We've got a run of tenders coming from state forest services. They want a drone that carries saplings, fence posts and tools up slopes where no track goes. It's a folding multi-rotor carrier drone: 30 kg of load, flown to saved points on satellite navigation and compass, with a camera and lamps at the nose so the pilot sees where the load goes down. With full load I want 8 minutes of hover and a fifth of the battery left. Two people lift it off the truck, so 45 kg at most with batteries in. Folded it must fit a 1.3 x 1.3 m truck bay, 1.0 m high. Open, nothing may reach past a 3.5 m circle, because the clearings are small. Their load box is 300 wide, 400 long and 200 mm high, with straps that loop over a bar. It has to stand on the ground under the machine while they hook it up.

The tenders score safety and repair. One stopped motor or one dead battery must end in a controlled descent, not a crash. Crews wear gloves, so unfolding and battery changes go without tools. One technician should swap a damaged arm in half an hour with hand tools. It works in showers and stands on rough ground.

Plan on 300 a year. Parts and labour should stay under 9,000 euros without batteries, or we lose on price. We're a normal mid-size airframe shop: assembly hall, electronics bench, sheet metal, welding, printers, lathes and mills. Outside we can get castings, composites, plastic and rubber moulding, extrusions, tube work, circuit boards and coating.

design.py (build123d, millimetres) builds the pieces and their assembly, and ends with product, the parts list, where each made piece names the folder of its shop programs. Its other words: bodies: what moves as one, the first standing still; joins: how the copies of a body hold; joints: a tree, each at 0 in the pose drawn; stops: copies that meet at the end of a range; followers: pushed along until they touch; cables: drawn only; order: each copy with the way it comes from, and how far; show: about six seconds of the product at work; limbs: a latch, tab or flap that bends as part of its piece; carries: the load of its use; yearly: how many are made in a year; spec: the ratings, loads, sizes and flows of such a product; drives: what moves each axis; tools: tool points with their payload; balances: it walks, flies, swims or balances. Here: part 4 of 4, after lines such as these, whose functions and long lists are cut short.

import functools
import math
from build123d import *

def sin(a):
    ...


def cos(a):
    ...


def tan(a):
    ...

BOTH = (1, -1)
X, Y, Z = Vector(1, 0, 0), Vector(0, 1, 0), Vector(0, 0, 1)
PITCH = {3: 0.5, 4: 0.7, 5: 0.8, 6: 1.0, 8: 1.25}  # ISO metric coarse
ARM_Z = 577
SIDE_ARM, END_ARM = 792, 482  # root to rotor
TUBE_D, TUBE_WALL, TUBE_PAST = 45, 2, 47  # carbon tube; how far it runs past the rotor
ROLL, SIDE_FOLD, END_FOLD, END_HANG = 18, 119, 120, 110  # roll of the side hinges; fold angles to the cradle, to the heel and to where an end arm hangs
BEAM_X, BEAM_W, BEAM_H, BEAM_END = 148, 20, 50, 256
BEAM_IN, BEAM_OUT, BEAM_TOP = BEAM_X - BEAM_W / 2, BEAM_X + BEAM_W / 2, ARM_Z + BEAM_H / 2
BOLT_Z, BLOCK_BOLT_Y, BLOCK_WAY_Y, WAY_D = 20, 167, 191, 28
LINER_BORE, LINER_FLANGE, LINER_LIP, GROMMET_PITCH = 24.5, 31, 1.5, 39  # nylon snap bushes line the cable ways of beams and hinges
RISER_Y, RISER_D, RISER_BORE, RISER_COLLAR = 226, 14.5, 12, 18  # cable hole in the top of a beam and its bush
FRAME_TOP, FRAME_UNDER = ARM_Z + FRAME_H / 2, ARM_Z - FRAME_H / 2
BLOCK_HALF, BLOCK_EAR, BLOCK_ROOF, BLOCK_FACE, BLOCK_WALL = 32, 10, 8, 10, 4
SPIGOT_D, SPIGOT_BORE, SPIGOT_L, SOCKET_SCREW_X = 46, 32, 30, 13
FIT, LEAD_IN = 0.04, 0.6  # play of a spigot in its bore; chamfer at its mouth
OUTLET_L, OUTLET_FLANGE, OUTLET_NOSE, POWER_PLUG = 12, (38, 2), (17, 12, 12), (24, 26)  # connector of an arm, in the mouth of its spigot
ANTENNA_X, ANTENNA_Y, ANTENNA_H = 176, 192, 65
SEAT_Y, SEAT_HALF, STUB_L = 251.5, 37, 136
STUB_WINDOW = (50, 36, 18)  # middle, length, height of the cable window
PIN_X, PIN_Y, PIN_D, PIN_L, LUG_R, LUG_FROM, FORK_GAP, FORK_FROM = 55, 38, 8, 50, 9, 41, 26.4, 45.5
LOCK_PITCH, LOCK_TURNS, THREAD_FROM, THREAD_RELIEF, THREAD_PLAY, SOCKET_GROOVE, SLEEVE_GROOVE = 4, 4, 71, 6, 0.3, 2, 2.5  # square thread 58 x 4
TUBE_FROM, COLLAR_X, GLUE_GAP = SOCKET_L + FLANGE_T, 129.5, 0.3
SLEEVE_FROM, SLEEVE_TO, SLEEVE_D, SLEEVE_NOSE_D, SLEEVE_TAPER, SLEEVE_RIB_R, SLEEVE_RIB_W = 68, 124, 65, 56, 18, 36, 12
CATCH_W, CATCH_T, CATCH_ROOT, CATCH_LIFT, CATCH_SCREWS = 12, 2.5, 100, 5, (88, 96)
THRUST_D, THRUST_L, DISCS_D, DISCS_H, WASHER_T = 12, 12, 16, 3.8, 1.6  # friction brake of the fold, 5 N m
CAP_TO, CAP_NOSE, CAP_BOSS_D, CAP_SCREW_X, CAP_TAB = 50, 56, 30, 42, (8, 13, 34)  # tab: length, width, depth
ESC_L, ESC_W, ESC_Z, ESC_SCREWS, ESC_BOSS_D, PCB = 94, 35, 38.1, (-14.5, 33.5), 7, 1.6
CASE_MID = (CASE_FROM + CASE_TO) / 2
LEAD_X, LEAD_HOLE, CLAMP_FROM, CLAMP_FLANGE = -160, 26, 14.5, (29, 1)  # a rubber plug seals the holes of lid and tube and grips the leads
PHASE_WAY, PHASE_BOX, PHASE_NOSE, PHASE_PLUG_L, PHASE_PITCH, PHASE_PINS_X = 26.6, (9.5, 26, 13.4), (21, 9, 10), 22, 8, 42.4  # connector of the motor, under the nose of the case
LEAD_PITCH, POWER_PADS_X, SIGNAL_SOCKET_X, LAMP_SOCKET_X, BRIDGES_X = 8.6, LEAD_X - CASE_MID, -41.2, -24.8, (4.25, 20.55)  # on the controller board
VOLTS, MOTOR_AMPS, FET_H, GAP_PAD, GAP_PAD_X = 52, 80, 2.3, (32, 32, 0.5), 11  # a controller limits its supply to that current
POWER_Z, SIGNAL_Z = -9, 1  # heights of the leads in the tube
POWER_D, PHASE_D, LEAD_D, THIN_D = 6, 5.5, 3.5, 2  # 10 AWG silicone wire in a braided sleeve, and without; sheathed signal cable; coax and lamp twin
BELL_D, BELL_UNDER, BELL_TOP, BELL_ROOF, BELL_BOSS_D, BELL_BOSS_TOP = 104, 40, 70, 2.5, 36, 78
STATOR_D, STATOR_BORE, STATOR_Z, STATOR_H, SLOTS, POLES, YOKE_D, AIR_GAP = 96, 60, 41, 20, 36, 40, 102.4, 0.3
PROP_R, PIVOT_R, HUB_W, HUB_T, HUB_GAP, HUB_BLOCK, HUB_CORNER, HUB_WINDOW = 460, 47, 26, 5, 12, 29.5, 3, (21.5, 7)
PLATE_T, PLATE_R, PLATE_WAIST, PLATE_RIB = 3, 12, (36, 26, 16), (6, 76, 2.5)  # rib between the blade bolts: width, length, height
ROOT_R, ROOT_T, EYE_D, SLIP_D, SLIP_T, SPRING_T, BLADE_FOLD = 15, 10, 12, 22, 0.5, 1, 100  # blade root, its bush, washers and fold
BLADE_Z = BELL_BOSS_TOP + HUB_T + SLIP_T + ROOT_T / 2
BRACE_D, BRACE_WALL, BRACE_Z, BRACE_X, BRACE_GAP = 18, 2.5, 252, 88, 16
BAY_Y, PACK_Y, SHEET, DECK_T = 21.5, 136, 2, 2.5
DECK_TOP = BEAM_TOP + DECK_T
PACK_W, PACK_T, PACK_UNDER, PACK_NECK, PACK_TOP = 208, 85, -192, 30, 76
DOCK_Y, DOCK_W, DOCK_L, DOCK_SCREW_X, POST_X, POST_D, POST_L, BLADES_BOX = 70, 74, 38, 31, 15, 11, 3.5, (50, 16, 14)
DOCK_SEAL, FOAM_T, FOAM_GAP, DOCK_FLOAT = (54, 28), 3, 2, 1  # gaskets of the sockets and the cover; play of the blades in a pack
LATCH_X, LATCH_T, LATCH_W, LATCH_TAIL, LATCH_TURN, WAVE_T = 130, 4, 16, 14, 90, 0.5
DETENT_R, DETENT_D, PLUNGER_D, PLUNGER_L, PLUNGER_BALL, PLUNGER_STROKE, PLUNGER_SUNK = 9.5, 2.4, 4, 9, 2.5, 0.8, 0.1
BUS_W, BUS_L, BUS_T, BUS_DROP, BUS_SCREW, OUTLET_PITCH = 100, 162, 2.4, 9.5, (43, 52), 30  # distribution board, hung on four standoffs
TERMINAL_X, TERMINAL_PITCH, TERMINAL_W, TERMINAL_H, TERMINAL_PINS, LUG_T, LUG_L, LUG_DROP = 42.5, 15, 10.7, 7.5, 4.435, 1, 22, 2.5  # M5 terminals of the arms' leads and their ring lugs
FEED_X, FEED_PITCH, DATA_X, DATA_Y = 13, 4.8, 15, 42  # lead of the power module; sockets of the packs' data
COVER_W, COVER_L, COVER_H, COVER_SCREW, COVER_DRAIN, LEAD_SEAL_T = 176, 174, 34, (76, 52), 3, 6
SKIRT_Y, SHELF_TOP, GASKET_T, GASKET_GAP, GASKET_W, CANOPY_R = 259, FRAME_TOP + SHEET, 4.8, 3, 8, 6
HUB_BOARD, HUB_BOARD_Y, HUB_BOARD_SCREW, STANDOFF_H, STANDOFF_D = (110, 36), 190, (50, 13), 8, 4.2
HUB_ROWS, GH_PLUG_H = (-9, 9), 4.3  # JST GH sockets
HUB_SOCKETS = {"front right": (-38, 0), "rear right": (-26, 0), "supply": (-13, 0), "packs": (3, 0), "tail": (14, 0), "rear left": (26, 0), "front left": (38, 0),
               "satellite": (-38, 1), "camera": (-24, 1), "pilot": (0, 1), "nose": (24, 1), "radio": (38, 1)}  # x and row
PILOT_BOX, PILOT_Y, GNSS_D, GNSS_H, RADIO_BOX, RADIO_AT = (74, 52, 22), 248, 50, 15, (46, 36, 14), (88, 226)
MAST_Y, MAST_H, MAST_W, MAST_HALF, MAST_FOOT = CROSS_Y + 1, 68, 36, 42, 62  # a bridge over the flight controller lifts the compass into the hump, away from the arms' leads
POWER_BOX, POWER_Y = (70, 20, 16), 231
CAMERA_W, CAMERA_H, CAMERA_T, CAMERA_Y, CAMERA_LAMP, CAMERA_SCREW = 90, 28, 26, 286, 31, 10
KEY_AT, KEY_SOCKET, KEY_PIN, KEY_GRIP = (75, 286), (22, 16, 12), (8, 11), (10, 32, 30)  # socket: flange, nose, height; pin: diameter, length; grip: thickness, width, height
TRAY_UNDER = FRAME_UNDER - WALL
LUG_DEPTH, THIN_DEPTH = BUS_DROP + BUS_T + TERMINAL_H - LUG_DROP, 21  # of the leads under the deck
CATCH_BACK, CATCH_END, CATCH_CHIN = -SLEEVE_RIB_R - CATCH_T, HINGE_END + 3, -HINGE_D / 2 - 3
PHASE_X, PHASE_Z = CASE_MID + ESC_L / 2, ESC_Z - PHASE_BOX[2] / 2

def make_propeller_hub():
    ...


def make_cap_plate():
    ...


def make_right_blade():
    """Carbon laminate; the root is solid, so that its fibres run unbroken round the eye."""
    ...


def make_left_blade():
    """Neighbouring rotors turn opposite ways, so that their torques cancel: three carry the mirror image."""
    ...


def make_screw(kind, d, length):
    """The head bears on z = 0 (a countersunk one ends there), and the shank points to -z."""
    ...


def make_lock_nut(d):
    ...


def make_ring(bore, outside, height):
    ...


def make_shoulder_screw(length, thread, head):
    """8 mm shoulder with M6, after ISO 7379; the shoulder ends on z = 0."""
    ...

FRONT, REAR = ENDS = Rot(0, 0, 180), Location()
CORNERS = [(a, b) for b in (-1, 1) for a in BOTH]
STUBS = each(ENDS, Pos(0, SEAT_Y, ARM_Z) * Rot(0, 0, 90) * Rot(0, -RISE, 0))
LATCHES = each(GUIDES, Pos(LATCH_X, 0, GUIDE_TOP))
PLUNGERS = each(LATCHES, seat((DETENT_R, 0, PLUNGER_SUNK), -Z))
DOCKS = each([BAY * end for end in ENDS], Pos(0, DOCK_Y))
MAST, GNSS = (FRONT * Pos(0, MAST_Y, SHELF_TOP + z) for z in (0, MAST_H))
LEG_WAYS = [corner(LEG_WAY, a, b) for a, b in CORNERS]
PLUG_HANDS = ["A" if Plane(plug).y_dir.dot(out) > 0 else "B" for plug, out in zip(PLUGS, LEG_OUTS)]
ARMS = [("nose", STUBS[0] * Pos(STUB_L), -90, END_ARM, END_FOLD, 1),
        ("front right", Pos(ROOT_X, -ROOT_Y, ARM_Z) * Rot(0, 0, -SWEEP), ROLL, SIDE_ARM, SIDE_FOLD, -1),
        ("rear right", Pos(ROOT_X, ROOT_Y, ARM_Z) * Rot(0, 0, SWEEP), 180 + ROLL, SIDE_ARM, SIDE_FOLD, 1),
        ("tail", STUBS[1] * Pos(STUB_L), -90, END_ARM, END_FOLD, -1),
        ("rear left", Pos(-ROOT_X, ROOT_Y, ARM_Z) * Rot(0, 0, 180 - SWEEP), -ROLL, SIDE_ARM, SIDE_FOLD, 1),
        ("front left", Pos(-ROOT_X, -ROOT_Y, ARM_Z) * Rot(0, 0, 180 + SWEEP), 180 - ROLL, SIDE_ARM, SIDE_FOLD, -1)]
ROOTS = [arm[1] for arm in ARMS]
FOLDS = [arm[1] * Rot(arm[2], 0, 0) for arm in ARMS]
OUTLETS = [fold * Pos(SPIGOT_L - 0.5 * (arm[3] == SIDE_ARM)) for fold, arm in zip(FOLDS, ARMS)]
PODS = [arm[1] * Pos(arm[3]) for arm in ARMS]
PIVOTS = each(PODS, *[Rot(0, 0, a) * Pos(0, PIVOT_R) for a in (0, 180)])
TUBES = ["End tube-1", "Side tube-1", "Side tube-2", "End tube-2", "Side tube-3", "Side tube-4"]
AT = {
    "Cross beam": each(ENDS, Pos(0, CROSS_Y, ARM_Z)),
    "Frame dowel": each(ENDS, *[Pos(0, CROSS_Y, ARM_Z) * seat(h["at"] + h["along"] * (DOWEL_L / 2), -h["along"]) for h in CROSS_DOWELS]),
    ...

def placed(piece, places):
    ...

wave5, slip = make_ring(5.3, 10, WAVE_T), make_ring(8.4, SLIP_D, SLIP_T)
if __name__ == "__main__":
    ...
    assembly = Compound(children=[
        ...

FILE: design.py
        *placed(make_propeller_hub(), PODS),  # Propeller hub
        *placed(make_screw("ISO7380", 4, 30), AT["Hub screw"]),  # Hub screw
        *placed(slip, AT["Slip washer"]),  # Slip washer
        *placed(make_left_blade(), AT["Left blade"]),  # Left blade
        *placed(make_right_blade(), AT["Right blade"]),  # Right blade
        *placed(make_ring(PIN_D + FIT, EYE_D, ROOT_T), AT["Blade bush"]),  # Blade bush
        *placed(slip, AT["Top washer"]),  # Top washer
        *placed(make_ring(8.2, DISCS_D, SPRING_T), AT["Blade spring"]),  # Blade spring
        *placed(make_cap_plate(), AT["Cap plate"]),  # Cap plate
        *placed(make_shoulder_screw(HUB_T + HUB_GAP + PLATE_T, 7, 3.5), AT["Blade bolt"]),  # Blade bolt
        *placed(make_lock_nut(6), AT["Blade nut"]),  # Blade nut
    ])


# ---------------------------------------------------------------- product

def point(frame, *local):
    return [round(v, 3) for v in (frame * Pos(*local)).position]


def way(frame, local):
    return [round(v, 6) for v in Plane(frame).from_local_coords(local) - frame.position]


def copies(name, k=0, count=1):
    """The k-th set of that many copies."""
    return [f"{name}-{k * count + i + 1}" for i in range(count)]


def put(names, start, travel=60):
    return {"put": [names] if isinstance(names, str) else names, "from": list(start), "travel": travel}


def group(name, steps):
    return {"group": name, "steps": [{"put": [steps[0]]}, *steps[1:]]}


def driven(name, numbers=None, travel=45):
    """Steps that put screws in along their own axes."""
    ways = {}
    for n in numbers or range(1, len(AT[name]) + 1):
        ways.setdefault(tuple(round(v, 6) + 0.0 for v in way(AT[name][n - 1], Z)), []).append(f"{name}-{n}")
    return [put(names, start, travel) for start, names in ways.items()]


def of_arm(name, k):
    count = len(AT[name]) // len(ARMS)
    return driven(name, range(k * count + 1, (k + 1) * count + 1), 55)


def blades(k):
    return copies("Left blade" if ARMS[k][5] > 0 else "Right blade", k // 2, 2)


def arm_steps(k):
    name, n = ARMS[k][0], k + 1
    out, up, down, back = way(PODS[k], X), way(PODS[k], Z), way(PODS[k], -Z), way(PODS[k], -X)
    return [
        group(f"{name} bell", [f"Bell-{n}", put(f"Magnet ring-{n}", down, 30), put(f"Motor shaft-{n}", up)]),
        group(f"{name} motor", [f"Motor base-{n}", put([f"Bearing outer ring-{2 * n - 1}", f"Bearing inner ring-{2 * n - 1}"], down, 20), put([f"Bearing outer ring-{2 * n}", f"Bearing inner ring-{2 * n}"], up, 20),
                                put(f"Stator-{n}", up, 40), put(f"Preload washer-{n}", up, 10), put(f"@{name} bell", up), put(f"Circlip-{n}", down, 10), put(f"Motor mount-{n}", down, 20), *of_arm("Motor screw", k)]),
        group(f"{name} board", [f"Controller board-{n}", put(f"Phase socket-{n}", down, 10)]),
        group(f"{name} lid", [f"Controller lid-{n}", put(f"Lead clamp-{n}", up, 15)]),
        # A controller is closed and potted with its leads on; they and their plug go down the hole of the tube before it is set on top
        group(f"{name} controller", [f"Controller case-{n}", put(f"Thermal pad-{n}", down, 30), put(f"@{name} board", down, 30), *of_arm("Board screw", k), put(f"@{name} lid", down, 10)]),
        group(f"{name} arm", [f"Hinge half-{n}", *of_arm("Hinge bush", k), *of_arm("Hinge liner", k), put(f"Hinge socket-{n}", back),
                              *[step for piece in ("Thrust sleeve", "Hinge pin", "Hinge spring", "Hinge washer", "Hinge nut") for step in of_arm(piece, k)],
                              {**put(f"Lock sleeve-{n}", out, 75), "lead": LOCK_PITCH, "at": point(ROOTS[k], 0, 0, 0)}, *of_arm("Stop screw", k),
                              put(TUBES[k], out), *of_arm("Tube rivet", k), put(f"Safety catch-{n}", way(FOLDS[k], -Y), 20), *of_arm("Catch screw", k),
                              put(f"@{name} controller", up, 20), put(f"Controller strap-{n}", down, 65), *of_arm("Strap screw", k), *of_arm("Strap rivet", k),
                              # Motor, mount and plug slide on together, the plug held by its flanks, so that the leads carry no force; they come off in the same way
                              put([f"@{name} motor", f"Phase plug-{n}"], out, 130), *of_arm("Mount screw", k), *of_arm("Pinch screw", k), *of_arm("Nose screw", k),
                              put(f"End cap-{n}", out, 30), *of_arm("Cap screw", k), put(f"Arm lamp-{n}", out, 15)]),
        # The plug is drawn out of the socket on the slack of its leads, and mated before the arm goes on
        put(f"Power plug-{n}", out, 20), put(f"@{name} arm", out, 65), *of_arm("Socket screw", k)]


def propeller_steps(k):
    up = way(PODS[k], Z)
    name = f"{ARMS[k][0]} propeller"
    return [group(name, [f"Propeller hub-{k + 1}", *of_arm("Slip washer", k), put(blades(k), up, 30), *of_arm("Blade bush", k), *of_arm("Top washer", k), *of_arm("Blade spring", k), put(f"Cap plate-{k + 1}", up, 20),
                         *of_arm("Blade bolt", k), *of_arm("Blade nut", k)]), put(f"@{name}", up, 30), *of_arm("Hub screw", k)]


def plug_name(i):
    return f"Leg plug {PLUG_HANDS[i]}-{PLUG_HANDS[:i + 1].count(PLUG_HANDS[i])}"


def gate_steps(g):
    pair, steps = (2 * g, 2 * g + 1), [f"Cross brace-{g + 1}"]
    for i in pair:
        steps += [put(f"Brace tee-{i + 1}", X * CORNERS[i][0], 100), put(f"Leg tee-{i + 1}", X * CORNERS[i][0], 40), *driven("Tee rivet", [i + 1]),
                  put(f"@leg {i + 1}", -LEG_WAYS[i], 340), *driven("Tee pinch screw", [i + 1, i + 5]), *driven("Tee nut", [i + 1, i + 5], 12), put(plug_name(i), LEG_WAYS[i]), *driven("Plug screw", [i + 1])]
    return group(("front gate", "rear gate")[g], steps)


ORDER = [
    *[group(f"cross beam {n}", [f"Cross beam-{n}", *driven("Frame dowel", range(4 * n - 3, 4 * n + 1), 15)]) for n in (1, 2)],
    {"put": ["Right beam-1"]}, put("@cross beam 1", -X, 20), put("@cross beam 2", -X, 20), put("Left beam-1", -X, 20), *driven("Grommet", travel=10),
    put(["Corner block A-2", "Corner block B-2"], X, 20), put(["Corner block A-1", "Corner block B-1"], -X, 20), *driven("Frame bolt"), *driven("Block bolt"),
    *[put(f"Arm stub-{i + 1}", way(STUBS[i], X), 20) for i in (0, 1)], *driven("Stub bolt"),
    put(["Cradle-1", "Cradle-3"], X, 20), put(["Cradle-2", "Cradle-4"], -X, 20), *driven("Cradle screw", travel=15), *driven("Cradle pad", travel=10),
    # Each outlet's leads are drawn in through its spigot, lugs first, while the blocks and the ends of the beams are still open
    *[put(f"Power outlet-{k + 1}", way(at, X), 20) for k, at in enumerate(OUTLETS)],
    group("power board", ["Distribution board-1", put(copies("Post terminal", 0, 4), Z, 10), *driven("Board terminal", travel=10)]),
    group("deck", ["Deck-1", put(copies("Bus standoff", 0, 4), Z, 15), put(copies("Socket gasket", 0, 2), Z, 10), put(copies("Pack socket", 0, 2), Z, 20), *driven("Dock screw"), put("Cover gasket-1", -Z, 35),
                   put("@power board", -Z, 35), *driven("Post washer"), *driven("Post screw"), *driven("Bus screw")]),
    put("@deck", Z, 100), *driven("Deck screw"), put(copies("Lead seal", 0, 2), -Z, 30), *driven("Ring lug"), *driven("Lug washer"), *driven("Lug screw"), put("Board cover-1", -Z), *driven("Cover screw"),
    group("avionics", ["Front shelf-1", put(copies("Standoff", 0, 4), -Z, 15), put("Hub board-1", Z, 10), *driven("Hub board screw")]),
    put(copies("Riser bush", 0, 4), Z, 20), put("@avionics", Z, 20), put("Rear shelf-1", Z, 20), *driven("Shelf screw"),
    put(["Flight controller-1", "Radio receiver-1", "Power module-1", "Front gasket-1", "Rear gasket-1"], Z, 30),
    put("Receiver mast-1", Z, 40), *driven("Mast screw", travel=80), put("Satellite receiver-1", Z, 20), *driven("Antenna"), *driven("Blanking screw"),
    group("nose tray", ["Front tray-1", put(["Camera-1", *copies("Camera lens", 0, 3)], -Z, 20), *driven("Camera screw"), put("Key socket-1", Z, 20), put("Start key-1", -Z, 20)]),
    put("@nose tray", -Z, 80), put("Rear tray-1", -Z, 80), *driven("Tray screw"),
    *[group(f"leg {n}", [f"Leg-{n}", {"put": [f"Boot-{n}"], "in_place": "poured"}]) for n in range(1, 5)],  # a boot is vulcanised on its leg in a press mould
    gate_steps(0), gate_steps(1),
    group("landing gear", ["@front gate", put(copies("Long brace", 0, 2), Y, 40), put(copies("Skid", 0, 2), Y, 50), put(copies("Skid collar", 0, 2), Y, 360), put(copies("Skid collar", 1, 2), Y, 30),
                           put("@rear gate", Y), *driven("Collar screw"), *driven("Tee rivet", range(5, 9))]),
    put("@landing gear", -Z, 200), *driven("Leg bolt"),
    put(copies("Pack guide", 0, 4), Z, 240), *driven("Guide screw"), put(copies("Pack cushion", 0, 4), Z, 240),
    *[put(f"Arm seal-{i + 1}", way(STUBS[i], X), 115) for i in (0, 1)],
    put(["Front canopy-1", "Rear canopy-1"], Z, 130), *[step for n in range(1, 9) for step in driven("Canopy screw", [n], 130)],
    *[step for k in range(len(ARMS)) for step in arm_steps(k)], *[step for k in range(len(ARMS)) for step in propeller_steps(k)],
    put(copies("Battery pack", 0, 2), Z, 280), put(copies("Pack latch", 0, 4), Z, 10), *driven("Latch washer"), *driven("Latch screw"),
    *[{"put": [f"Latch nut-{n}"], "path": [[0, 0, -10], [a * 22, 0, 0], [0, 0, 60]]} for n, (a, _) in enumerate(CORNERS, 1)],
    *[put([f"Plunger body-{n}", f"Plunger ball-{n}"], Z, 15) for n in range(1, 5)]]

CRADLE_OF = {1: 3, 2: 1, 4: 2, 5: 4}  # side arm: the cradle that it folds into
BODIES, JOINTS, STOPS, LIMBS, FOLLOWERS, DRIVES = {"frame": ["Right beam-1"]}, [], [], [], [], []
# Screws in metal threads that have no lock nut are set with thread locker
JOINS = [*[[f"Grommet-{i + 1}", ("Right beam-1", "Left beam-1")[i // 5], "snap"] for i in range(10)], *[[name, "Front shelf-1", "press"] for name in copies("Standoff", 0, 4)],
         *[[f"{name}-1", "Front shelf-1", "glue"] for name in ("Flight controller", "Radio receiver", "Front gasket")], ["Satellite receiver-1", "Receiver mast-1", "glue"],  # adhesive pads
         ["Power module-1", "Rear shelf-1", "glue"], ["Rear gasket-1", "Rear shelf-1", "glue"], *[[f"Arm seal-{n}", f"Arm stub-{n}", "press"] for n in (1, 2)]]
JOINS += [["Key socket-1", "Front tray-1", "glue"], ["Start key-1", "Key socket-1", "press"]]  # the socket is bedded in sealant; its sprung contacts hold the key
JOINS += [["Cover gasket-1", "Deck-1", "glue"], *[[name, "Cover gasket-1", "glue"] for name in copies("Lead seal", 0, 2)], *[[name, "Distribution board-1", "solder"] for name in copies("Board terminal", 0, 12)]]
JOINS += [[name, host, "press"] for piece, host in (("Post terminal", "Distribution board-1"), ("Bus standoff", "Deck-1")) for name in copies(piece, 0, 4)]
JOINS += [[name, f"Cross beam-{k + 1}", "press"] for k in (0, 1) for name in copies("Frame dowel", k, 4)]
for n, spigot in enumerate(("Arm stub-1", "Corner block B-2", "Corner block A-2", "Arm stub-2", "Corner block B-1", "Corner block A-1"), 1):
    JOINS += [[f"Power outlet-{n}", spigot, "glue"], [f"Power plug-{n}", f"Power outlet-{n}", "press"]]  # an outlet is bedded in sealant; a plug is held by its sprung contacts and latch
for n in range(1, 5):
    JOINS += [*[[pad, f"Cradle-{n}", "glue"] for pad in copies("Cradle pad", n - 1, 2)], [f"Pack cushion-{n}", f"Pack guide-{n}", "glue"], [f"Boot-{n}", f"Leg-{n}", "overmould"], [f"Leg tee-{n}", f"Leg-{n}", "clamp"],
              [f"Brace tee-{n}", f"Cross brace-{(n + 1) // 2}", "clamp"]]
for k, (name, root, roll, length, fold, hand) in enumerate(ARMS):
    n, pod, unlocked = k + 1, PODS[k], 360 * LOCK_TURNS
    sets = lambda *pairs: [copy for piece, count in pairs for copy in copies(piece, k, count)]
    BODIES[f"{name} arm"] = [TUBES[k], *sets(("Hinge half", 1), ("Hinge bush", 2), ("Tube rivet", 2), ("Lead clamp", 1), ("Motor mount", 1), ("Pinch screw", 3), ("End cap", 1), ("Arm lamp", 1), ("Cap screw", 1), ("Controller case", 1),
                                             ("Controller board", 1), ("Thermal pad", 1), ("Board screw", 2), ("Controller lid", 1), ("Controller strap", 1), ("Strap screw", 4), ("Strap rivet", 1), ("Motor base", 1),
                                             ("Motor screw", 4), ("Stator", 1), ("Bearing outer ring", 2), ("Hinge liner", 1), ("Mount screw", 2), ("Phase socket", 1), ("Phase plug", 1), ("Nose screw", 4))]
    BODIES[f"{name} sleeve"] = sets(("Lock sleeve", 1), ("Safety catch", 1), ("Catch screw", 2), ("Stop screw", 1))
    BODIES[f"{name} bell"] = sets(("Bell", 1), ("Magnet ring", 1), ("Motor shaft", 1), ("Bearing inner ring", 2), ("Preload washer", 1), ("Circlip", 1), ("Propeller hub", 1), ("Hub screw", 4),
                                  ("Cap plate", 1), ("Blade bolt", 2), ("Blade nut", 2), ("Slip washer", 2), ("Top washer", 2), ("Blade spring", 2))
    LIMBS.append({"name": f"{name} catch", "of": f"Safety catch-{n}", "box": [[CATCH_ROOT, -45, -CATCH_W], [CATCH_END + 3, -20, CATCH_W]],
                  "at": point(FOLDS[k], CATCH_ROOT, -SLEEVE_RIB_R, 0), "axis": way(FOLDS[k], -Z), "range": [0, CATCH_LIFT]})
    # Open, a fold is held by the sleeve, which draws the flange on to the socket. Folded, a side arm lies behind its cradle's pads, which it squeezes on its way.
    # The lock nut is drawn up on the disc springs until the fold drags with 5 N m: an end arm sinks to rest short of its heel, and stays there
    JOINTS += [{"name": f"{name} fold", "type": "hinge", "on": "frame", "moves": f"{name} arm", "at": point(FOLDS[k], PIN_X, PIN_Y, 0), "axis": way(FOLDS[k], Z), "range": [0, fold],
                "after": {f"{name} catch": CATCH_LIFT, f"{name} lock": unlocked}, "holds_by": [f"Thrust sleeve-{n}", f"Hinge bush-{2 * n - 1}"]},
               {"name": f"{name} lock", "type": "screw", "on": f"{name} arm", "moves": f"{name} sleeve", "at": point(root, 0, 0, 0), "axis": way(root, X), "pitch": LOCK_PITCH, "range": [0, unlocked],
                "after": {f"{name} catch": CATCH_LIFT}, "comes_out": True},
               {"name": f"{name} rotor", "type": "hinge", "on": f"{name} arm", "moves": f"{name} bell", "at": point(pod, 0, 0, BELL_TOP), "axis": way(pod, Z * hand)}]
    STOPS.append({"joint": f"{name} fold", "at": 0, "between": [f"Hinge half-{n}", f"Hinge socket-{n}"]})
    STOPS.append({"joint": f"{name} fold", "at": fold, "between": [TUBES[k], f"Cradle-{CRADLE_OF[k]}"] if k in CRADLE_OF else [f"Hinge half-{n}", f"Hinge socket-{n}"]})
    STOPS.append({"joint": f"{name} lock", "at": unlocked, "between": [f"Stop screw-{n}", f"Hinge half-{n}"]})
    for i, blade in enumerate(blades(k)):
        BODIES[f"{name} blade {i + 1}"] = [blade, f"Blade bush-{2 * k + i + 1}"]
        JOINS.append([f"Blade bush-{2 * k + i + 1}", blade, "glue"])
        JOINTS.append({"name": f"{name} pivot {i + 1}", "type": "hinge", "on": f"{name} bell", "moves": f"{name} blade {i + 1}", "at": point(PIVOTS[2 * k + i], 0, 0, BLADE_Z), "axis": way(pod, Z),
                       "range": [-BLADE_FOLD, BLADE_FOLD], "holds_by": [f"Top washer-{2 * k + i + 1}", blade]})
    DRIVES.append({"joint": f"{name} rotor", "by": [f"Stator-{n}", f"Magnet ring-{n}"], "rated": 5.1, "peak": 13.3, "speed": 3900 * 6, "brake": False})
    # The bearings' outer rings sit in N7 seats with retaining compound; the inner rings are a push fit, held between circlip and wave washer
    # The bushes are sold oversize and close to their size in the reamed hole. The lid's glue is the silicone potting that fills the case up to the phase socket
    JOINS += [[TUBES[k], f"Hinge half-{n}", "glue"], [f"Lead clamp-{n}", TUBES[k], "press"], [f"Motor mount-{n}", TUBES[k], "clamp"], [f"Arm lamp-{n}", f"End cap-{n}", "glue"], [f"Controller lid-{n}", f"Controller case-{n}", "glue"],
              [f"Thermal pad-{n}", f"Controller case-{n}", "glue"], [f"Stator-{n}", f"Motor base-{n}", "glue"], [f"Magnet ring-{n}", f"Bell-{n}", "glue"], [f"Motor shaft-{n}", f"Bell-{n}", "press"], [f"Circlip-{n}", f"Motor shaft-{n}", "snap"],
              *[[ring, f"Motor base-{n}", "press"] for ring in copies("Bearing outer ring", k, 2)], *[[ring, f"Motor shaft-{n}", "press"] for ring in copies("Bearing inner ring", k, 2)],
              *[[bush, f"Hinge half-{n}", "press"] for bush in copies("Hinge bush", k, 2)], [f"Hinge liner-{n}", f"Hinge half-{n}", "snap"],
              [f"Phase socket-{n}", f"Controller board-{n}", "solder"], [f"Phase plug-{n}", f"Phase socket-{n}", "press"]]
LATCH_NAMES = ["front right", "front left", "rear right", "rear left"]
for n, (name, at) in enumerate(zip(LATCH_NAMES, LATCHES), 1):
    BODIES[f"{name} latch"], BODIES[f"{name} ball"] = [f"Pack latch-{n}", f"Plunger body-{n}"], [f"Plunger ball-{n}"]
    JOINTS += [{"name": f"{name} latch turn", "type": "hinge", "on": "frame", "moves": f"{name} latch", "at": point(at, 0, 0, 0), "axis": [0, 0, 1], "range": [0, LATCH_TURN], "holds_by": [f"Plunger ball-{n}", f"Pack guide-{n}"]},
               {"name": f"{name} detent", "type": "slide", "on": f"{name} latch", "moves": f"{name} ball", "at": point(PLUNGERS[n - 1], 0, 0, 0), "axis": [0, 0, 1], "range": [0, PLUNGER_STROKE]}]
    FOLLOWERS.append({"joint": f"{name} detent", "between": [f"Plunger ball-{n}", f"Pack guide-{n}"], "toward": -1})
    STOPS += [{"joint": f"{name} latch turn", "at": end, "between": [f"Pack latch-{n}", f"Pack guide-{n}"]} for end in (0, LATCH_TURN)]
for i, name in enumerate(("front", "rear")):
    BODIES[f"{name} pack"] = [f"Battery pack-{i + 1}"]
    JOINTS.append({"name": f"{name} pack slide", "type": "slide", "on": "frame", "moves": f"{name} pack", "at": point(AT["Battery pack"][i], 0, 0, 0), "axis": [0, 0, 1], "range": [0, PACK_NECK - PACK_UNDER + 5],
                   "after": {f"{name} {side} latch turn": LATCH_TURN for side in ("right", "left")}, "comes_out": True, "holds_by": "hand"})
    STOPS.append({"joint": f"{name} pack slide", "at": 0, "between": [f"Battery pack-{i + 1}", f"Pack socket-{i + 1}"]})

COIL_FROM, COIL_TO, COIL_R, COIL_TURNS, COIL_RAMP = TUBE_FROM + 8, END_ARM + LEAD_X - 28, 17, 2, 0.33
RED, DARK = "red rubber", "black rubber"
BUS_Z, LUG_Z, THIN_Z = (DECK_TOP - DECK_T - depth for depth in (BUS_DROP + BUS_T, LUG_DEPTH, THIN_DEPTH))
SHELF_WAY_Z, PLUG_TOP, SEAL_X, PAIR = 636, FRAME_TOP + STANDOFF_H + PCB + GH_PLUG_H, COVER_W / 2 + 2, POWER_D / 2 + 0.2
LANE_IN, LANE_OUT, LANE_LOW, LANE_MID, LANE_HIGH = BEAM_X - PAIR, BEAM_X + PAIR, ARM_Z - 8.4, ARM_Z + 1.4, ARM_Z + 11  # ways inside a beam
RISER_IN, RISER_OUT = BEAM_X - 2.4, BEAM_X + 2.4


def waypoint(body, place, heading):
    return [body, [round(v, 2) for v in place], [round(v, 4) for v in heading]]


def cable(d, finish, on_frame, on_arm=(), arm=None):
    """Straight runs through the points, joined by arcs of four diameters' radius, wider at slight bends and tighter where the runs are short."""
    points, bodies = [Vector(p) for p in [*on_frame, *on_arm]], ["frame"] * len(on_frame) + [f"{arm} arm"] * len(on_arm)
    runs = [b - a for a, b in zip(points, points[1:])]
    ways = [run.normalized() for run in runs]
    wants = [0, *[max(4 * d * tan(a.get_angle(b) / 2), d) for a, b in zip(ways, ways[1:])], 0]
    shares = [min(1, run.length / (a + b + 0.3)) for run, a, b in zip(runs, wants, wants[1:])]
    through = [(bodies[0], points[0], ways[0])]
    for body, p, a, b, want, before, after in zip(bodies[1:], points[1:], ways, ways[1:], wants[1:], shares, shares[1:]):
        reach, turn = want * min(before, after), a.get_angle(b)
        crown = [(body, p + (b - a).normalized() * (reach * tan(turn / 4)), (a + b).normalized())] if turn > 50 else []
        through += [(body, p - a * reach, a), *crown, (body, p + b * reach, b)]
    through.append((bodies[-1], points[-1], ways[-1]))
    return {"d": d, "finish": finish, "through": [waypoint(*step) for step in through]}


def coil(k, start, end, turn):
    """A lead's slack, wound loosely along the tube's wall; a fold draws 90 mm of it out. start, end: its radius and angle in the tube."""
    def at(t):
        ease = lambda u: (1 - cos(180 * min(1, u / COIL_RAMP))) / 2
        radius = COIL_R - (COIL_R - start[0]) * (1 - ease(t)) - (COIL_R - end[0]) * (1 - ease(1 - t))
        angle = start[1] + (end[1] + turn - start[1]) * (t - 0.6 * sin(360 * t) / (2 * math.pi) - 0.2 * sin(720 * t) / (2 * math.pi))
        return (ROOTS[k] * Pos(COIL_FROM + (COIL_TO - COIL_FROM) * t, radius * cos(angle), radius * sin(angle))).position
    return [waypoint(f"{ARMS[k][0]} arm", at(n / 28), (at(n / 28 + 0.001) - at(n / 28 - 0.001)).normalized()) for n in range(1, 28)]


def down_arm(k, d, finish, lane, pad, depth, end_z):
    """From an arm's plug through the hinge, in its lane (radius, angle), and through coil and clamp to a pad of the controller."""
    name, roll, (y, z), x = ARMS[k][0], ARMS[k][2], (lane[0] * cos(lane[1]), lane[0] * sin(lane[1])), CASE_MID + pad[0]
    inner = cable(d, finish, [point(AT["Power plug"][k], POWER_PLUG[1], y, z)], [point(FOLDS[k], along, y, z) for along in (TUBE_FROM, COIL_FROM)], name)
    outer = cable(d, finish, [], [point(ROOTS[k], COIL_TO, pad[1], depth), *[point(PODS[k], x, pad[1], height) for height in (depth, end_z)]], name)
    end = math.hypot(pad[1], depth), math.degrees(math.atan2(depth, pad[1])) % 360
    return {**inner, "through": inner["through"] + coil(k, (lane[0], lane[1] + roll), end, 360 * (COIL_TURNS + (roll > 90))) + outer["through"]}


def to_outlet(k, start, y, z):
    """Along the bore of arm k's spigot to the back of its outlet."""
    return [point(ROOTS[k], start, y, z), point(ROOTS[k], SPIGOT_L - OUTLET_L, y, z)]


def into_stub(k, side, x, along, y, z):
    """From the open end of a beam round the tray's well and in at a stub's window."""
    return [point(STUBS[k // 3], STUB_WINDOW[0] + along, side * x, z), *to_outlet(k, STUB_WINDOW[0] + along - STUB_L, y, z)]


def hub_socket(name, height=SHELF_WAY_Z):
    x, row = HUB_SOCKETS[name]
    return [point(FRONT, x, HUB_BOARD_Y + HUB_ROWS[row], z) for z in (PLUG_TOP, height)]


def down_riser(x, y, lane_z, height=SHELF_WAY_Z):
    return [(x, y, height), (x, y, lane_z)]


def riser_to_lane(x, y, lane_x, lane_z, height=SHELF_WAY_Z):
    """Down a riser until clear of its bush, and back up into a high lane of the beam."""
    inward = -math.copysign(1, y)
    return [*down_riser(x, y, lane_z - 7, height), (x, y + inward * 20, lane_z - 7), (lane_x, y + inward * 38, lane_z)]


def power_way(k, pole):
    """Red (pole 1) or black lead from its lug, through seal, grommet and beam, to the outlet of arm k."""
    a, b = (1 if k < 3 else -1), (1 if ROOTS[k].position.Y > 0 else -1)
    side = b * (k % 3 > 0)
    lug = [(a * x, BAY_Y + side * OUTLET_PITCH - a * pole * TERMINAL_PITCH / 2, LUG_Z) for x in (TERMINAL_X + LUG_L, SEAL_X + 6)]
    if side:
        y, z = BAY_Y + b * (GROMMET_PITCH - 8), LANE_MID + pole * PAIR * (-1 if k == 1 else 1)  # the front right pair lies black over red, so that its field at the compass cancels the front left's
        return [*lug, (a * (BEAM_IN - 20), y, z), (a * (LANE_IN + 1), y, z), (a * (LANE_IN + 1), b * (BLOCK_WAY_Y - 9), z), *to_outlet(k, -22, 0, z - ARM_Z)]
    y, z, x = BAY_Y - 3 * b, ARM_Z + pole * PAIR, BEAM_X + pole * PAIR
    return [*lug, (a * (BEAM_IN - 14), y, z), (a * (LANE_OUT + 1), y, z), (a * (LANE_OUT + 1), BAY_Y + b * 55, z), (a * (LANE_OUT + 1), BAY_Y + b * 75, z if pole > 0 else LANE_LOW),
            (a * x, BAY_Y + b * 95, z if pole > 0 else LANE_LOW), (a * x, BAY_Y + b * 120, LANE_LOW), (a * x, b * BEAM_END, LANE_LOW), *into_stub(k, 1, x - 6, 3, 0, pole * PAIR)]


def signal_way(k):
    name, a = ARMS[k][0], (1 if k < 3 else -1)
    if name == "nose":
        return [*hub_socket(name, SHELF_WAY_Z + 5), *[point(FRONT, x, y, SHELF_WAY_Z + 5) for x, y in ((HUB_SOCKETS[name][0], MAST_Y + MAST_W / 2), (46, 296))], *into_stub(k, -1, 46, 0, -7, 0)]
    if name.startswith("front"):
        return [*hub_socket(name, SHELF_WAY_Z + 1), (a * 70, -HUB_BOARD_Y + 4, SHELF_WAY_Z - 4), (a * 115, -RISER_Y - 1, SHELF_WAY_Z - 4), *down_riser(a * (BEAM_X + 1.3), -RISER_Y - 3.7, ARM_Z, SHELF_WAY_Z - 4),
                (a * (BEAM_X + 1.3), -BLOCK_WAY_Y, ARM_Z), *to_outlet(k, -22, -8 * a, 0)]
    if name.startswith("rear"):
        return [*hub_socket(name), (a * 100, 23 - RISER_Y, SHELF_WAY_Z), (a * RISER_OUT, 23 - RISER_Y, SHELF_WAY_Z - 9), *riser_to_lane(a * RISER_OUT, -RISER_Y, a * LANE_OUT, LANE_HIGH, SHELF_WAY_Z - 9),
                (a * LANE_OUT, BLOCK_BOLT_Y - 20, LANE_HIGH), (a * LANE_OUT, BLOCK_WAY_Y - 3, ARM_Z + 9.6), *to_outlet(k, -22, 0, 9.6)]
    return [*hub_socket(name), *riser_to_lane(-RISER_IN, -RISER_Y, -LANE_IN, LANE_HIGH), (-LANE_IN, BEAM_END, LANE_HIGH), *into_stub(k, 1, LANE_IN - 4, -5, -7, 0)]


def from_bus(a, x, z):
    """A thin lead from the distribution board, between the middle lugs and through seal and grommet, into the high lane of a beam."""
    return [(a * x, BAY_Y, z), (a * x, BAY_Y, z - 11), (a * (BUS_W / 2), BAY_Y, z - 11), (a * (SEAL_X - 20), BAY_Y, THIN_Z), (a * (SEAL_X + 3), BAY_Y, THIN_Z), (a * (SEAL_X + 18), BAY_Y + a, LANE_HIGH),
            (a * (BEAM_IN - 12), BAY_Y + 3 * a, ARM_Z + 7), (a * BEAM_X, BAY_Y + 3 * a, ARM_Z + 7), (a * BEAM_X, BAY_Y + 20 * a, ARM_Z + 7), (a * BEAM_X, BAY_Y + 34 * a, LANE_HIGH + 1.8)]


def antenna_way(a, on_shelf):
    """Coax from the radio down a riser, out through the beam and up into an antenna's stud."""
    stud = (a * ANTENNA_X, -ANTENNA_Y, FRAME_TOP - BLOCK_ROOF)
    return [*on_shelf, *down_riser(a * (BEAM_X - 1.8), -RISER_Y - 4, ARM_Z - 3.5, SHELF_WAY_Z - 8), (a * BEAM_X, -BLOCK_WAY_Y - 7, ARM_Z - 3.5), (a * (ANTENNA_X - 11), -ANTENNA_Y - 6, ARM_Z - 3.5),
            (a * (ANTENNA_X - 3), -ANTENNA_Y - 15, ARM_Z + 4), (*stud[:2], stud[2] - 7), stud]


CABLES = []

for k, arm in enumerate(ARMS):
    for pole, finish in ((1, RED), (-1, DARK)):
        CABLES += [cable(POWER_D, finish, power_way(k, pole)), down_arm(k, POWER_D, finish, (5, 180 + 50 * pole), (POWER_PADS_X, pole * LEAD_PITCH / 2), POWER_Z, ESC_Z)]
    CABLES += [cable(LEAD_D, DARK, signal_way(k)), down_arm(k, LEAD_D, DARK, (5, 0), (SIGNAL_SOCKET_X, 0), SIGNAL_Z, ESC_Z - GH_PLUG_H)]
    CABLES += [cable(PHASE_D, DARK, [], [point(PODS[k], PHASE_X + PHASE_PLUG_L + x, s * PHASE_PITCH, z) for x, z in ((0, PHASE_Z), (9, PHASE_Z), (15, STATOR_Z - 1.8))], arm[0]) for s in (-1, 0, 1)]
    CABLES.append(cable(THIN_D, DARK, [], [point(PODS[k], CASE_MID + LAMP_SOCKET_X, 0, z) for z in (ESC_Z - GH_PLUG_H, 0)] + [point(PODS[k], x, 0, 0) for x in (0, CAP_TO)], arm[0]))
RADIO_TOP, MODULE_END, MODULE_Z = SHELF_TOP + RADIO_BOX[2], POWER_BOX[0] / 2, SHELF_TOP + 11
CABLES += [
    *[cable(LEAD_D, DARK, [point(dock, 0, 0, FOAM_GAP), *[point(dock, 0, y, 2.2 - DECK_T - BUS_DROP) for y in (0, DATA_Y + 3 - DOCK_Y)]]) for dock in DOCKS],
    cable(LEAD_D, DARK, [*from_bus(-1, DATA_X, BUS_Z - GH_PLUG_H), *riser_to_lane(0.6 - BEAM_X, 3.6 - RISER_Y, -BEAM_X, LANE_HIGH + 1.8, SHELF_WAY_Z + 5)[::-1], (-110, 28 - RISER_Y, SHELF_WAY_Z + 10),
                         *hub_socket("packs", SHELF_WAY_Z + 10)[::-1]]),
    cable(LEAD_D, RED, [*from_bus(1, FEED_X, BUS_Z), *riser_to_lane(BEAM_X, RISER_Y + 3, BEAM_X, LANE_HIGH + 1.8, MODULE_Z + 4)[::-1], (120, POWER_Y + 10, MODULE_Z + 4), (70, POWER_Y + 4, MODULE_Z), (MODULE_END, POWER_Y + 4, MODULE_Z)]),
    cable(LEAD_D, RED, [(MODULE_END, POWER_Y - 4, MODULE_Z), (70, POWER_Y - 4, MODULE_Z), (115, POWER_Y + 5, MODULE_Z + 8), *riser_to_lane(RISER_IN, RISER_Y, LANE_IN, LANE_HIGH, MODULE_Z + 8),
                        *riser_to_lane(RISER_IN, -RISER_Y, LANE_IN, LANE_HIGH)[::-1], *hub_socket("supply")[::-1]]),
    cable(LEAD_D, DARK, [*hub_socket("pilot", 648), *[point(FRONT, 0, PILOT_Y - 20, z) for z in (648, SHELF_TOP + PILOT_BOX[2])]]),
    cable(LEAD_D, DARK, [*hub_socket("radio", 641), *[point(FRONT, RADIO_AT[0] - 18, RADIO_AT[1] - 8, z) for z in (641, RADIO_TOP)]]),
    cable(LEAD_D, DARK, [*hub_socket("satellite", 655), *[point(GNSS, 0, y, GNSS_H / 3) for y in (-GNSS_D, -GNSS_D / 2)]]),
    cable(LEAD_D, DARK, [*hub_socket("camera", 641), *[point(FRONT, -CAMERA_LAMP, CAMERA_Y, z) for z in (641, TRAY_UNDER)]]),
    cable(THIN_D, DARK, [*[point(FRONT, 28, y, MODULE_Z) for y in (PILOT_Y + PILOT_BOX[1] / 2, KEY_AT[1])], *[point(FRONT, *KEY_AT, z) for z in (MODULE_Z, FRAME_UNDER + KEY_SOCKET[2])]]),
    cable(THIN_D, DARK, antenna_way(-1, [point(FRONT, RADIO_AT[0] + x, RADIO_AT[1] + 8, z) for x, z in ((RADIO_BOX[0] / 2, RADIO_TOP - 5), (RADIO_BOX[0] / 2 + 10, RADIO_TOP - 5))])),
    cable(THIN_D, DARK, antenna_way(1, [point(FRONT, x, RADIO_AT[1] - 12, z) for x, z in ((RADIO_AT[0] - RADIO_BOX[0] / 2, RADIO_TOP - 5), (30, RADIO_TOP - 5), (-50, SHELF_WAY_Z - 8))])),
]

ANODISED, BLACK, NYLON, YELLOW = "black anodised", "black plastic", "PA6-GF30", "#f5e92e plastic"
AL, AL_SHEET = "aluminium 6061-T6", "aluminium 5052-H32"
MADE = {
    **{name: (AL, ANODISED) for name in ("Right beam", "Left beam", "Cross beam", "Corner block A", "Corner block B", "Arm stub", "Leg", "Leg plug A", "Leg plug B", "Skid", "Skid collar", "Cross brace", "Long brace",
                                         "Hinge socket", "Hinge half", "Lock sleeve", "Motor mount", "Controller case", "Motor base", "Bell", "Propeller hub", "Cap plate", "Pack latch")},
    **{name: (AL_SHEET, ANODISED) for name in ("Deck", "Front shelf", "Rear shelf", "Controller lid", "Controller strap")},
    **{name: (NYLON, BLACK) for name in ("Cradle", "Pack guide", "Leg tee", "Brace tee", "End cap")},
    **{name: ("carbon fibre epoxy", "#48484a paint") for name in ("Left blade", "Right blade")},
    **{name: ("ASA", BLACK) for name in ("Front tray", "Rear tray")},
    **{name: ("ASA", YELLOW) for name in ("Front canopy", "Rear canopy")},
    **{name: ("FR4", "green") for name in ("Distribution board", "Hub board", "Controller board")},
    **{name: ("foam", "black rubber") for name in ("Front gasket", "Rear gasket")},
    **{name: ("rubber EPDM", "black rubber") for name in ("Arm seal", "Boot")},
    "Board cover": ("PC-ABS V0", BLACK), "Safety catch": ("acetal (POM)", BLACK), "Motor shaft": ("stainless steel 303", "stainless steel"),
    **{name: ("rubber EPDM", "black rubber") for name in ("Riser bush", "Lead clamp", "Cradle pad")},
    **{name: ("foam", "black rubber") for name in ("Cover gasket", "Lead seal", "Socket gasket")},
    "Receiver mast": (AL_SHEET, ANODISED),
}
STANDARD = {
    "ISO4762 M6x40": ["Frame bolt"], "ISO4762 M5x30": ["Block bolt"], "ISO4762 M5x16": ["Stub bolt", "Leg bolt", "Post screw"], "ISO2338 5x16": ["Frame dowel"], "ISO4762 M4x16": ["Pinch screw"], "ISO7380 M4x30": ["Hub screw"], "ISO4762 M4x10": ["Motor screw"],
    "ISO7380 M4x6": ["Mount screw"], "ISO7380 M4x8": ["Shelf screw"], "ISO7380 M4x10": ["Cradle screw", "Deck screw", "Dock screw", "Guide screw", "Tray screw", "Mast screw"], "ISO7380 M4x16": ["Latch screw"], "ISO7380 M4x20": ["Plug screw"],
    "ISO7380 M5x8": ["Lug screw"], "ISO7380 M3x5": ["Board screw"], "ISO7380 M3x6": ["Hub board screw", "Catch screw", "Strap screw"], "ISO7380 M3x8": ["Camera screw", "Bus screw"], "ISO7380 M3x10": ["Nose screw"],
    "ISO10642 M4x35": ["Collar screw"], "ISO10642 M5x12": ["Socket screw"], "ISO4026 M8x8": ["Blanking screw"], "ISO4026 M3x10": ["Stop screw"], "ISO7089 M6": ["Hinge washer"], "FOOT 7x3": ["Pack cushion"],
    "ISO7380 M3x16": ["Tee pinch screw"], "TAPPING 3.5x32": ["Cover screw", "Canopy screw"], "TAPPING 3.5x16": ["Cap screw"],
    "ISO10511 M3": ["Tee nut"], "ISO10511 M4": ["Latch nut"], "ISO7040 M6": ["Hinge nut", "Blade nut"], "DIN137 M5": ["Post washer", "Lug washer"],
    "STANDOFF M3x8": ["Standoff"], "STANDOFF M3x12": ["Bus standoff"], "BEARING 6001": ["Bearing outer ring", "Bearing inner ring"],
}


def thread(d, start, end, male=False, pitch=None):
    return {"male": male, "d": d, "pitch": pitch or PITCH[d], "from": list(start), "to": list(end)}


def unit(name, material, finish, grams, **more):
    return {"bought": name, "material": material, "finish": finish, "grams": grams, **more}


PIECES = {name: {"folder": name.lower().replace(" ", "_"), "material": material, "finish": finish} for name, (material, finish) in MADE.items()}
PIECES |= {name: {"bought": size} for size, names in STANDARD.items() for name in names}
for name in ("Socket screw", "Hinge nut", "Catch screw", "Cradle screw", "Pinch screw", "Nose screw", "Tee pinch screw", "Plug screw"):  # bright heads
    PIECES[name]["finish"] = "zinc steel"
CAMERA_UNIT, MOTOR_KIT = "FPV camera with two LED lamps, field 120 x 90 degrees, 12 V 8 W, IP67", "frameless outrunner motor 9620, 100 KV, 36 slots 40 poles, 52 V 1700 W"
PLUNGER_UNIT, SLIP_UNIT = "ball plunger M4 x 9, slot, steel, 4 to 9 N", unit("nylon shim washer 8.4 x 22 x 0.5", "PA66", "white plastic", 0.2)
PIECES |= {
    "Battery pack": unit("plug-in lithium battery pack 14S 51.8 V 20 Ah, 300 A (15 C), with BMS protection on CAN, current sensor, thermistor, fuse and power switch", "PC-ABS", "#343436 plastic", 6800),
    "Pack socket": unit("battery blade socket 60 V 300 A, anti-spark, with M5 terminal posts and data contacts on a lead", "PA6-GF30 V0", BLACK, 130,
                        threads=[t for s in BOTH for t in (thread(5, (s * POST_X, 0, -DECK_T - POST_L), (s * POST_X, 0, 11 - DECK_T - POST_L)), thread(4, (s * DOCK_SCREW_X, 0, 0), (s * DOCK_SCREW_X, 0, 11)))]),
    "Board terminal": unit("solder terminal for boards, M5, 85 A", "tinned brass", "bright steel", 5, threads=[thread(5, (0, 0, 0), (0, 0, TERMINAL_H))]),
    "Post terminal": unit("press-fit power terminal for boards, 18 x 18 x 6, 24 pins, through hole for M5, 250 A", "tinned brass", "bright steel", 16),
    "Ring lug": unit("crimp ring terminal M5, 6 mm2, sleeved", "tinned copper", "bright steel", 2),
    "Power outlet": unit("keyed push-pull panel socket, 2 x 100 A and 4 signal pins, IP67", "PA6 and brass", BLACK, 22),
    "Power plug": unit("keyed push-pull cable plug, 2 x 100 A and 4 signal pins, IP67", "PA6 and brass", BLACK, 18),
    "Phase socket": unit("keyed three-pole board socket, 6 mm contacts, 90 A, 160 A for 10 s, sealed", "PA6 and brass", BLACK, 12),
    "Phase plug": unit("keyed three-pole cable plug with a grooved grip, 6 mm contacts, 90 A, 160 A for 10 s, sealed", "PA6 and brass", BLACK, 16),
    "Flight controller": unit("multirotor flight controller with IMU and barometer, 12 V 5 W, PWM, CAN, serial and safety key ports", "aluminium", "dark grey paint", 90),
    "Radio receiver": unit("2.4 GHz control, telemetry and video link receiver, 12 V 3 W", "aluminium", "dark grey paint", 40),
    "Satellite receiver": unit("GNSS receiver with compass, CAN, 12 V 1 W", "ABS", BLACK, 45),
    "Power module": unit("potted DC-DC power module 18 to 65 V in, two 12 V 3 A outputs with their own current limits, with voltage sensor", "aluminium", "dark grey paint", 50),
    "Antenna": unit("2.4 GHz stub antenna, M8 stud", "ABS", BLACK, 28, threads=[thread(8, (0, 0, 0), (0, 0, -BLOCK_ROOF), True)]),
    "Camera": unit(CAMERA_UNIT, "aluminium", BLACK, 85, threads=[thread(3, (s * CAMERA_SCREW, 0, 0), (s * CAMERA_SCREW, 0, 8)) for s in BOTH]),
    "Camera lens": unit(CAMERA_UNIT, "glass", "#d8dade plastic", 1),
    "Key socket": unit("two-pole panel socket 8 mm on a lead, IP67", "PA6 and brass", BLACK, 8),
    "Start key": unit("two-pole plug 8 mm with a 1 kilohm resistor, in a flat grip", "PA6 and brass", "#c8201c plastic", 14),
    "Arm lamp": unit("potted LED navigation lamp 24 mm, 12 V 1 W, works from 9 V", "PC", "#2c2c2e plastic", 5),
    "End tube": unit(f"roll-wrapped carbon fibre tube 45 x 41 x {END_ARM + TUBE_PAST - TUBE_FROM}, ground to 45 -0.1, cut, chamfered and drilled", "carbon fibre epoxy", "#48484a paint", 188),
    "Side tube": unit(f"roll-wrapped carbon fibre tube 45 x 41 x {SIDE_ARM + TUBE_PAST - TUBE_FROM}, ground to 45 -0.1, cut, chamfered and drilled", "carbon fibre epoxy", "#48484a paint", 318),
    "Stator": unit(MOTOR_KIT, "electrical steel and copper", "copper", 520),
    "Magnet ring": unit(MOTOR_KIT, "steel and NdFeB", "nickel", 130),
    "Preload washer": unit("wave spring washer 12.3 x 17, working height 1, free height 1.8", "spring steel", "bright steel", 0.3, flexible=True),
    "Latch washer": unit("wave spring washer 4.3 x 9 x 0.15, working height 0.5, free height 1.3", "spring steel", "bright steel", 0.1, flexible=True),
    "Circlip": unit("shaft circlip DIN 471 12 x 1, groove 11.5 x 1.1", "spring steel", "blackened spring steel", 0.5),
    "Hinge bush": unit("flanged plain bush 8 x 10 x 10, flange 15, cloth-reinforced phenolic", "phenolic laminate", "dark grey plastic", 0.55),
    "Thrust sleeve": unit("ground spacer sleeve 8 x 12 x 12, stainless", "stainless steel 303", "stainless steel", 6),
    "Hinge spring": unit("disc spring stack DIN 2093 A 16 x 8.2 x 0.9, two nested pairs, 1900 N at its working height 3.8, free height 4.3", "spring steel", "blackened spring steel", 4.2),
    "Hinge liner": unit("nylon snap bush for a 28 mm hole, bore 24.5, 6 mm panel", "PA66", BLACK, 1.7),
    "Plunger body": unit(PLUNGER_UNIT, "mild steel", "blackened steel", 0.6, threads=[thread(PLUNGER_D, (0, 0, -PLUNGER_L), (0, 0, 0), True)]),
    "Plunger ball": unit(PLUNGER_UNIT, "hardened steel", "hardened steel", 0.06),
    "Blade bush": unit("sintered bronze bush 8 x 12 x 10", "sintered bronze", "bronze", 4.2),
    "Slip washer": SLIP_UNIT,
    "Top washer": SLIP_UNIT,
    "Hinge pin": unit("shoulder screw 8 x 50, M6, ISO 7379, 12.9", "alloy steel 12.9", "zinc steel", 27, threads=[thread(6, (0, 0, 0), (0, 0, -11), True)]),
    "Blade bolt": unit("low-head shoulder screw 8 x 20, M6 x 7, 12.9", "alloy steel 12.9", "zinc steel", 13, threads=[thread(6, (0, 0, 0), (0, 0, -7), True)]),
    "Blade spring": unit("disc spring stack DIN 2093 C 16 x 8.2 x 0.4, two in series, 157 N at its working height 1, free height 1.8", "spring steel", "bright steel", 0.9, flexible=True),
    "Strap rivet": unit("blind rivet 4 x 8, dome, stainless, grip 3 to 5", "stainless steel 304", "stainless steel", 1.5, set=True),
    "Tube rivet": unit("blind rivet 4 x 10, countersunk, stainless, grip 4.5 to 6.5", "stainless steel 304", "stainless steel", 1.5, set=True),
    "Tee rivet": unit("blind rivet 4 x 10, dome, black stainless, grip 4.5 to 6.5", "stainless steel 304", "blackened steel", 1.7, set=True),
    "Thermal pad": unit("self-adhesive insulating thermal gap pad 32 x 32 x 0.75, pressed to 0.5, 6 W/mK", "silicone rubber", "grey rubber", 2),
    "Grommet": unit("nylon snap bush for a 28 mm hole, bore 24.5, 2.5 mm panel", "PA66", BLACK, 1.1),
}
NAMES = [arm[0] for arm in ARMS]
PARKED = {"rear right": -40, "rear left": 40}  # these folded blades lie outside the front hinges

product = {
    "name": "Folding six-rotor carrier drone",
    "yearly": 300,
    "pieces": PIECES,
    "bodies": BODIES,
    "joins": JOINS,
    "joints": JOINTS,
    "limbs": LIMBS,
    "stops": STOPS,
    "followers": FOLLOWERS,
    "drives": DRIVES,
    "tools": [{"on": "Long brace-1", "at": [0, 0, BRACE_Z], "payload_kg": 30}],
    "balances": True,
    "carries": [{"on": ["Long brace-1", "Long brace-2"], "newtons": 300}],
    # 52 V rail: two 14S packs in parallel, 300 A each, with switch, fuse and protection in the pack -> sockets -> 250 A press-fit terminals -> distribution board, 480 A at most, and 270 A when one pack is out.
    #   Each motor: 100 A fuse, ring lugs, red and black 10 AWG lead -> outlet and plug at the arm's root -> its controller board -> phase socket and plug -> three 10 AWG leads.
    #   A controller measures its current and temperature: supply 33 A rated and 80 A at most, phases 53 A rated and 140 A for 3 s (the peak torque). Its bridge is off until the processor turns it on.
    #   Each arm lamp: that board's own 12 V, 0.1 A, behind an 18 ohm resistor and a 200 mA fuse, so that a shorted lamp does not stop the rotor.
    # 12 V rails: 5 A cartridge fuse (600 V DC, breaks 50 kA) on the distribution board -> power module -> hub board. First output: flight controller, and radio with satellite receiver, on a fuse each (0.8 A in all).
    #   Second output: camera and its lamps, on their own fuse (0.7 A).
    # Throttle and CAN: flight controller -> hub board -> a four-core lead -> outlet and plug -> each controller board, whose throttle input is isolated.
    # Packs' state: data contacts of the sockets -> distribution board -> CAN lead -> hub board -> flight controller -> serial line -> radio. Antennas: coax from the radio.
    # Within an arm the three leads lie in one braid through the hinge, stiff enough to push their slack back into the tube
    # The rotors have no brake or encoder. A radio command stops the motors; the packs' buttons cut the supply.
    # Start key: socket in the front tray -> flight controller, which starts no motor without the key's resistor, and ignores the key while the motors turn.
    "cables": CABLES,
    "order": ORDER,
    "show": [{"move": {f"{name} rotor": 1800 + PARKED.get(name, 0) for name in NAMES}, "seconds": 3, "steady": True},
             {"move": {**{f"{name} pivot {i}": s * 90 for name in NAMES for i, s in ((1, 1), (2, -1))}, **{f"{name} catch": CATCH_LIFT for name in NAMES}}, "seconds": 1},
             {"move": {f"{name} lock": 360 * LOCK_TURNS for name in NAMES}, "seconds": 1},
             {"move": {f"{name} fold": SIDE_FOLD if arm[3] == SIDE_ARM else END_HANG for name, arm in zip(NAMES, ARMS)}, "seconds": 2}],
    "spec": {"grams": 38000, "volts": VOLTS},
}
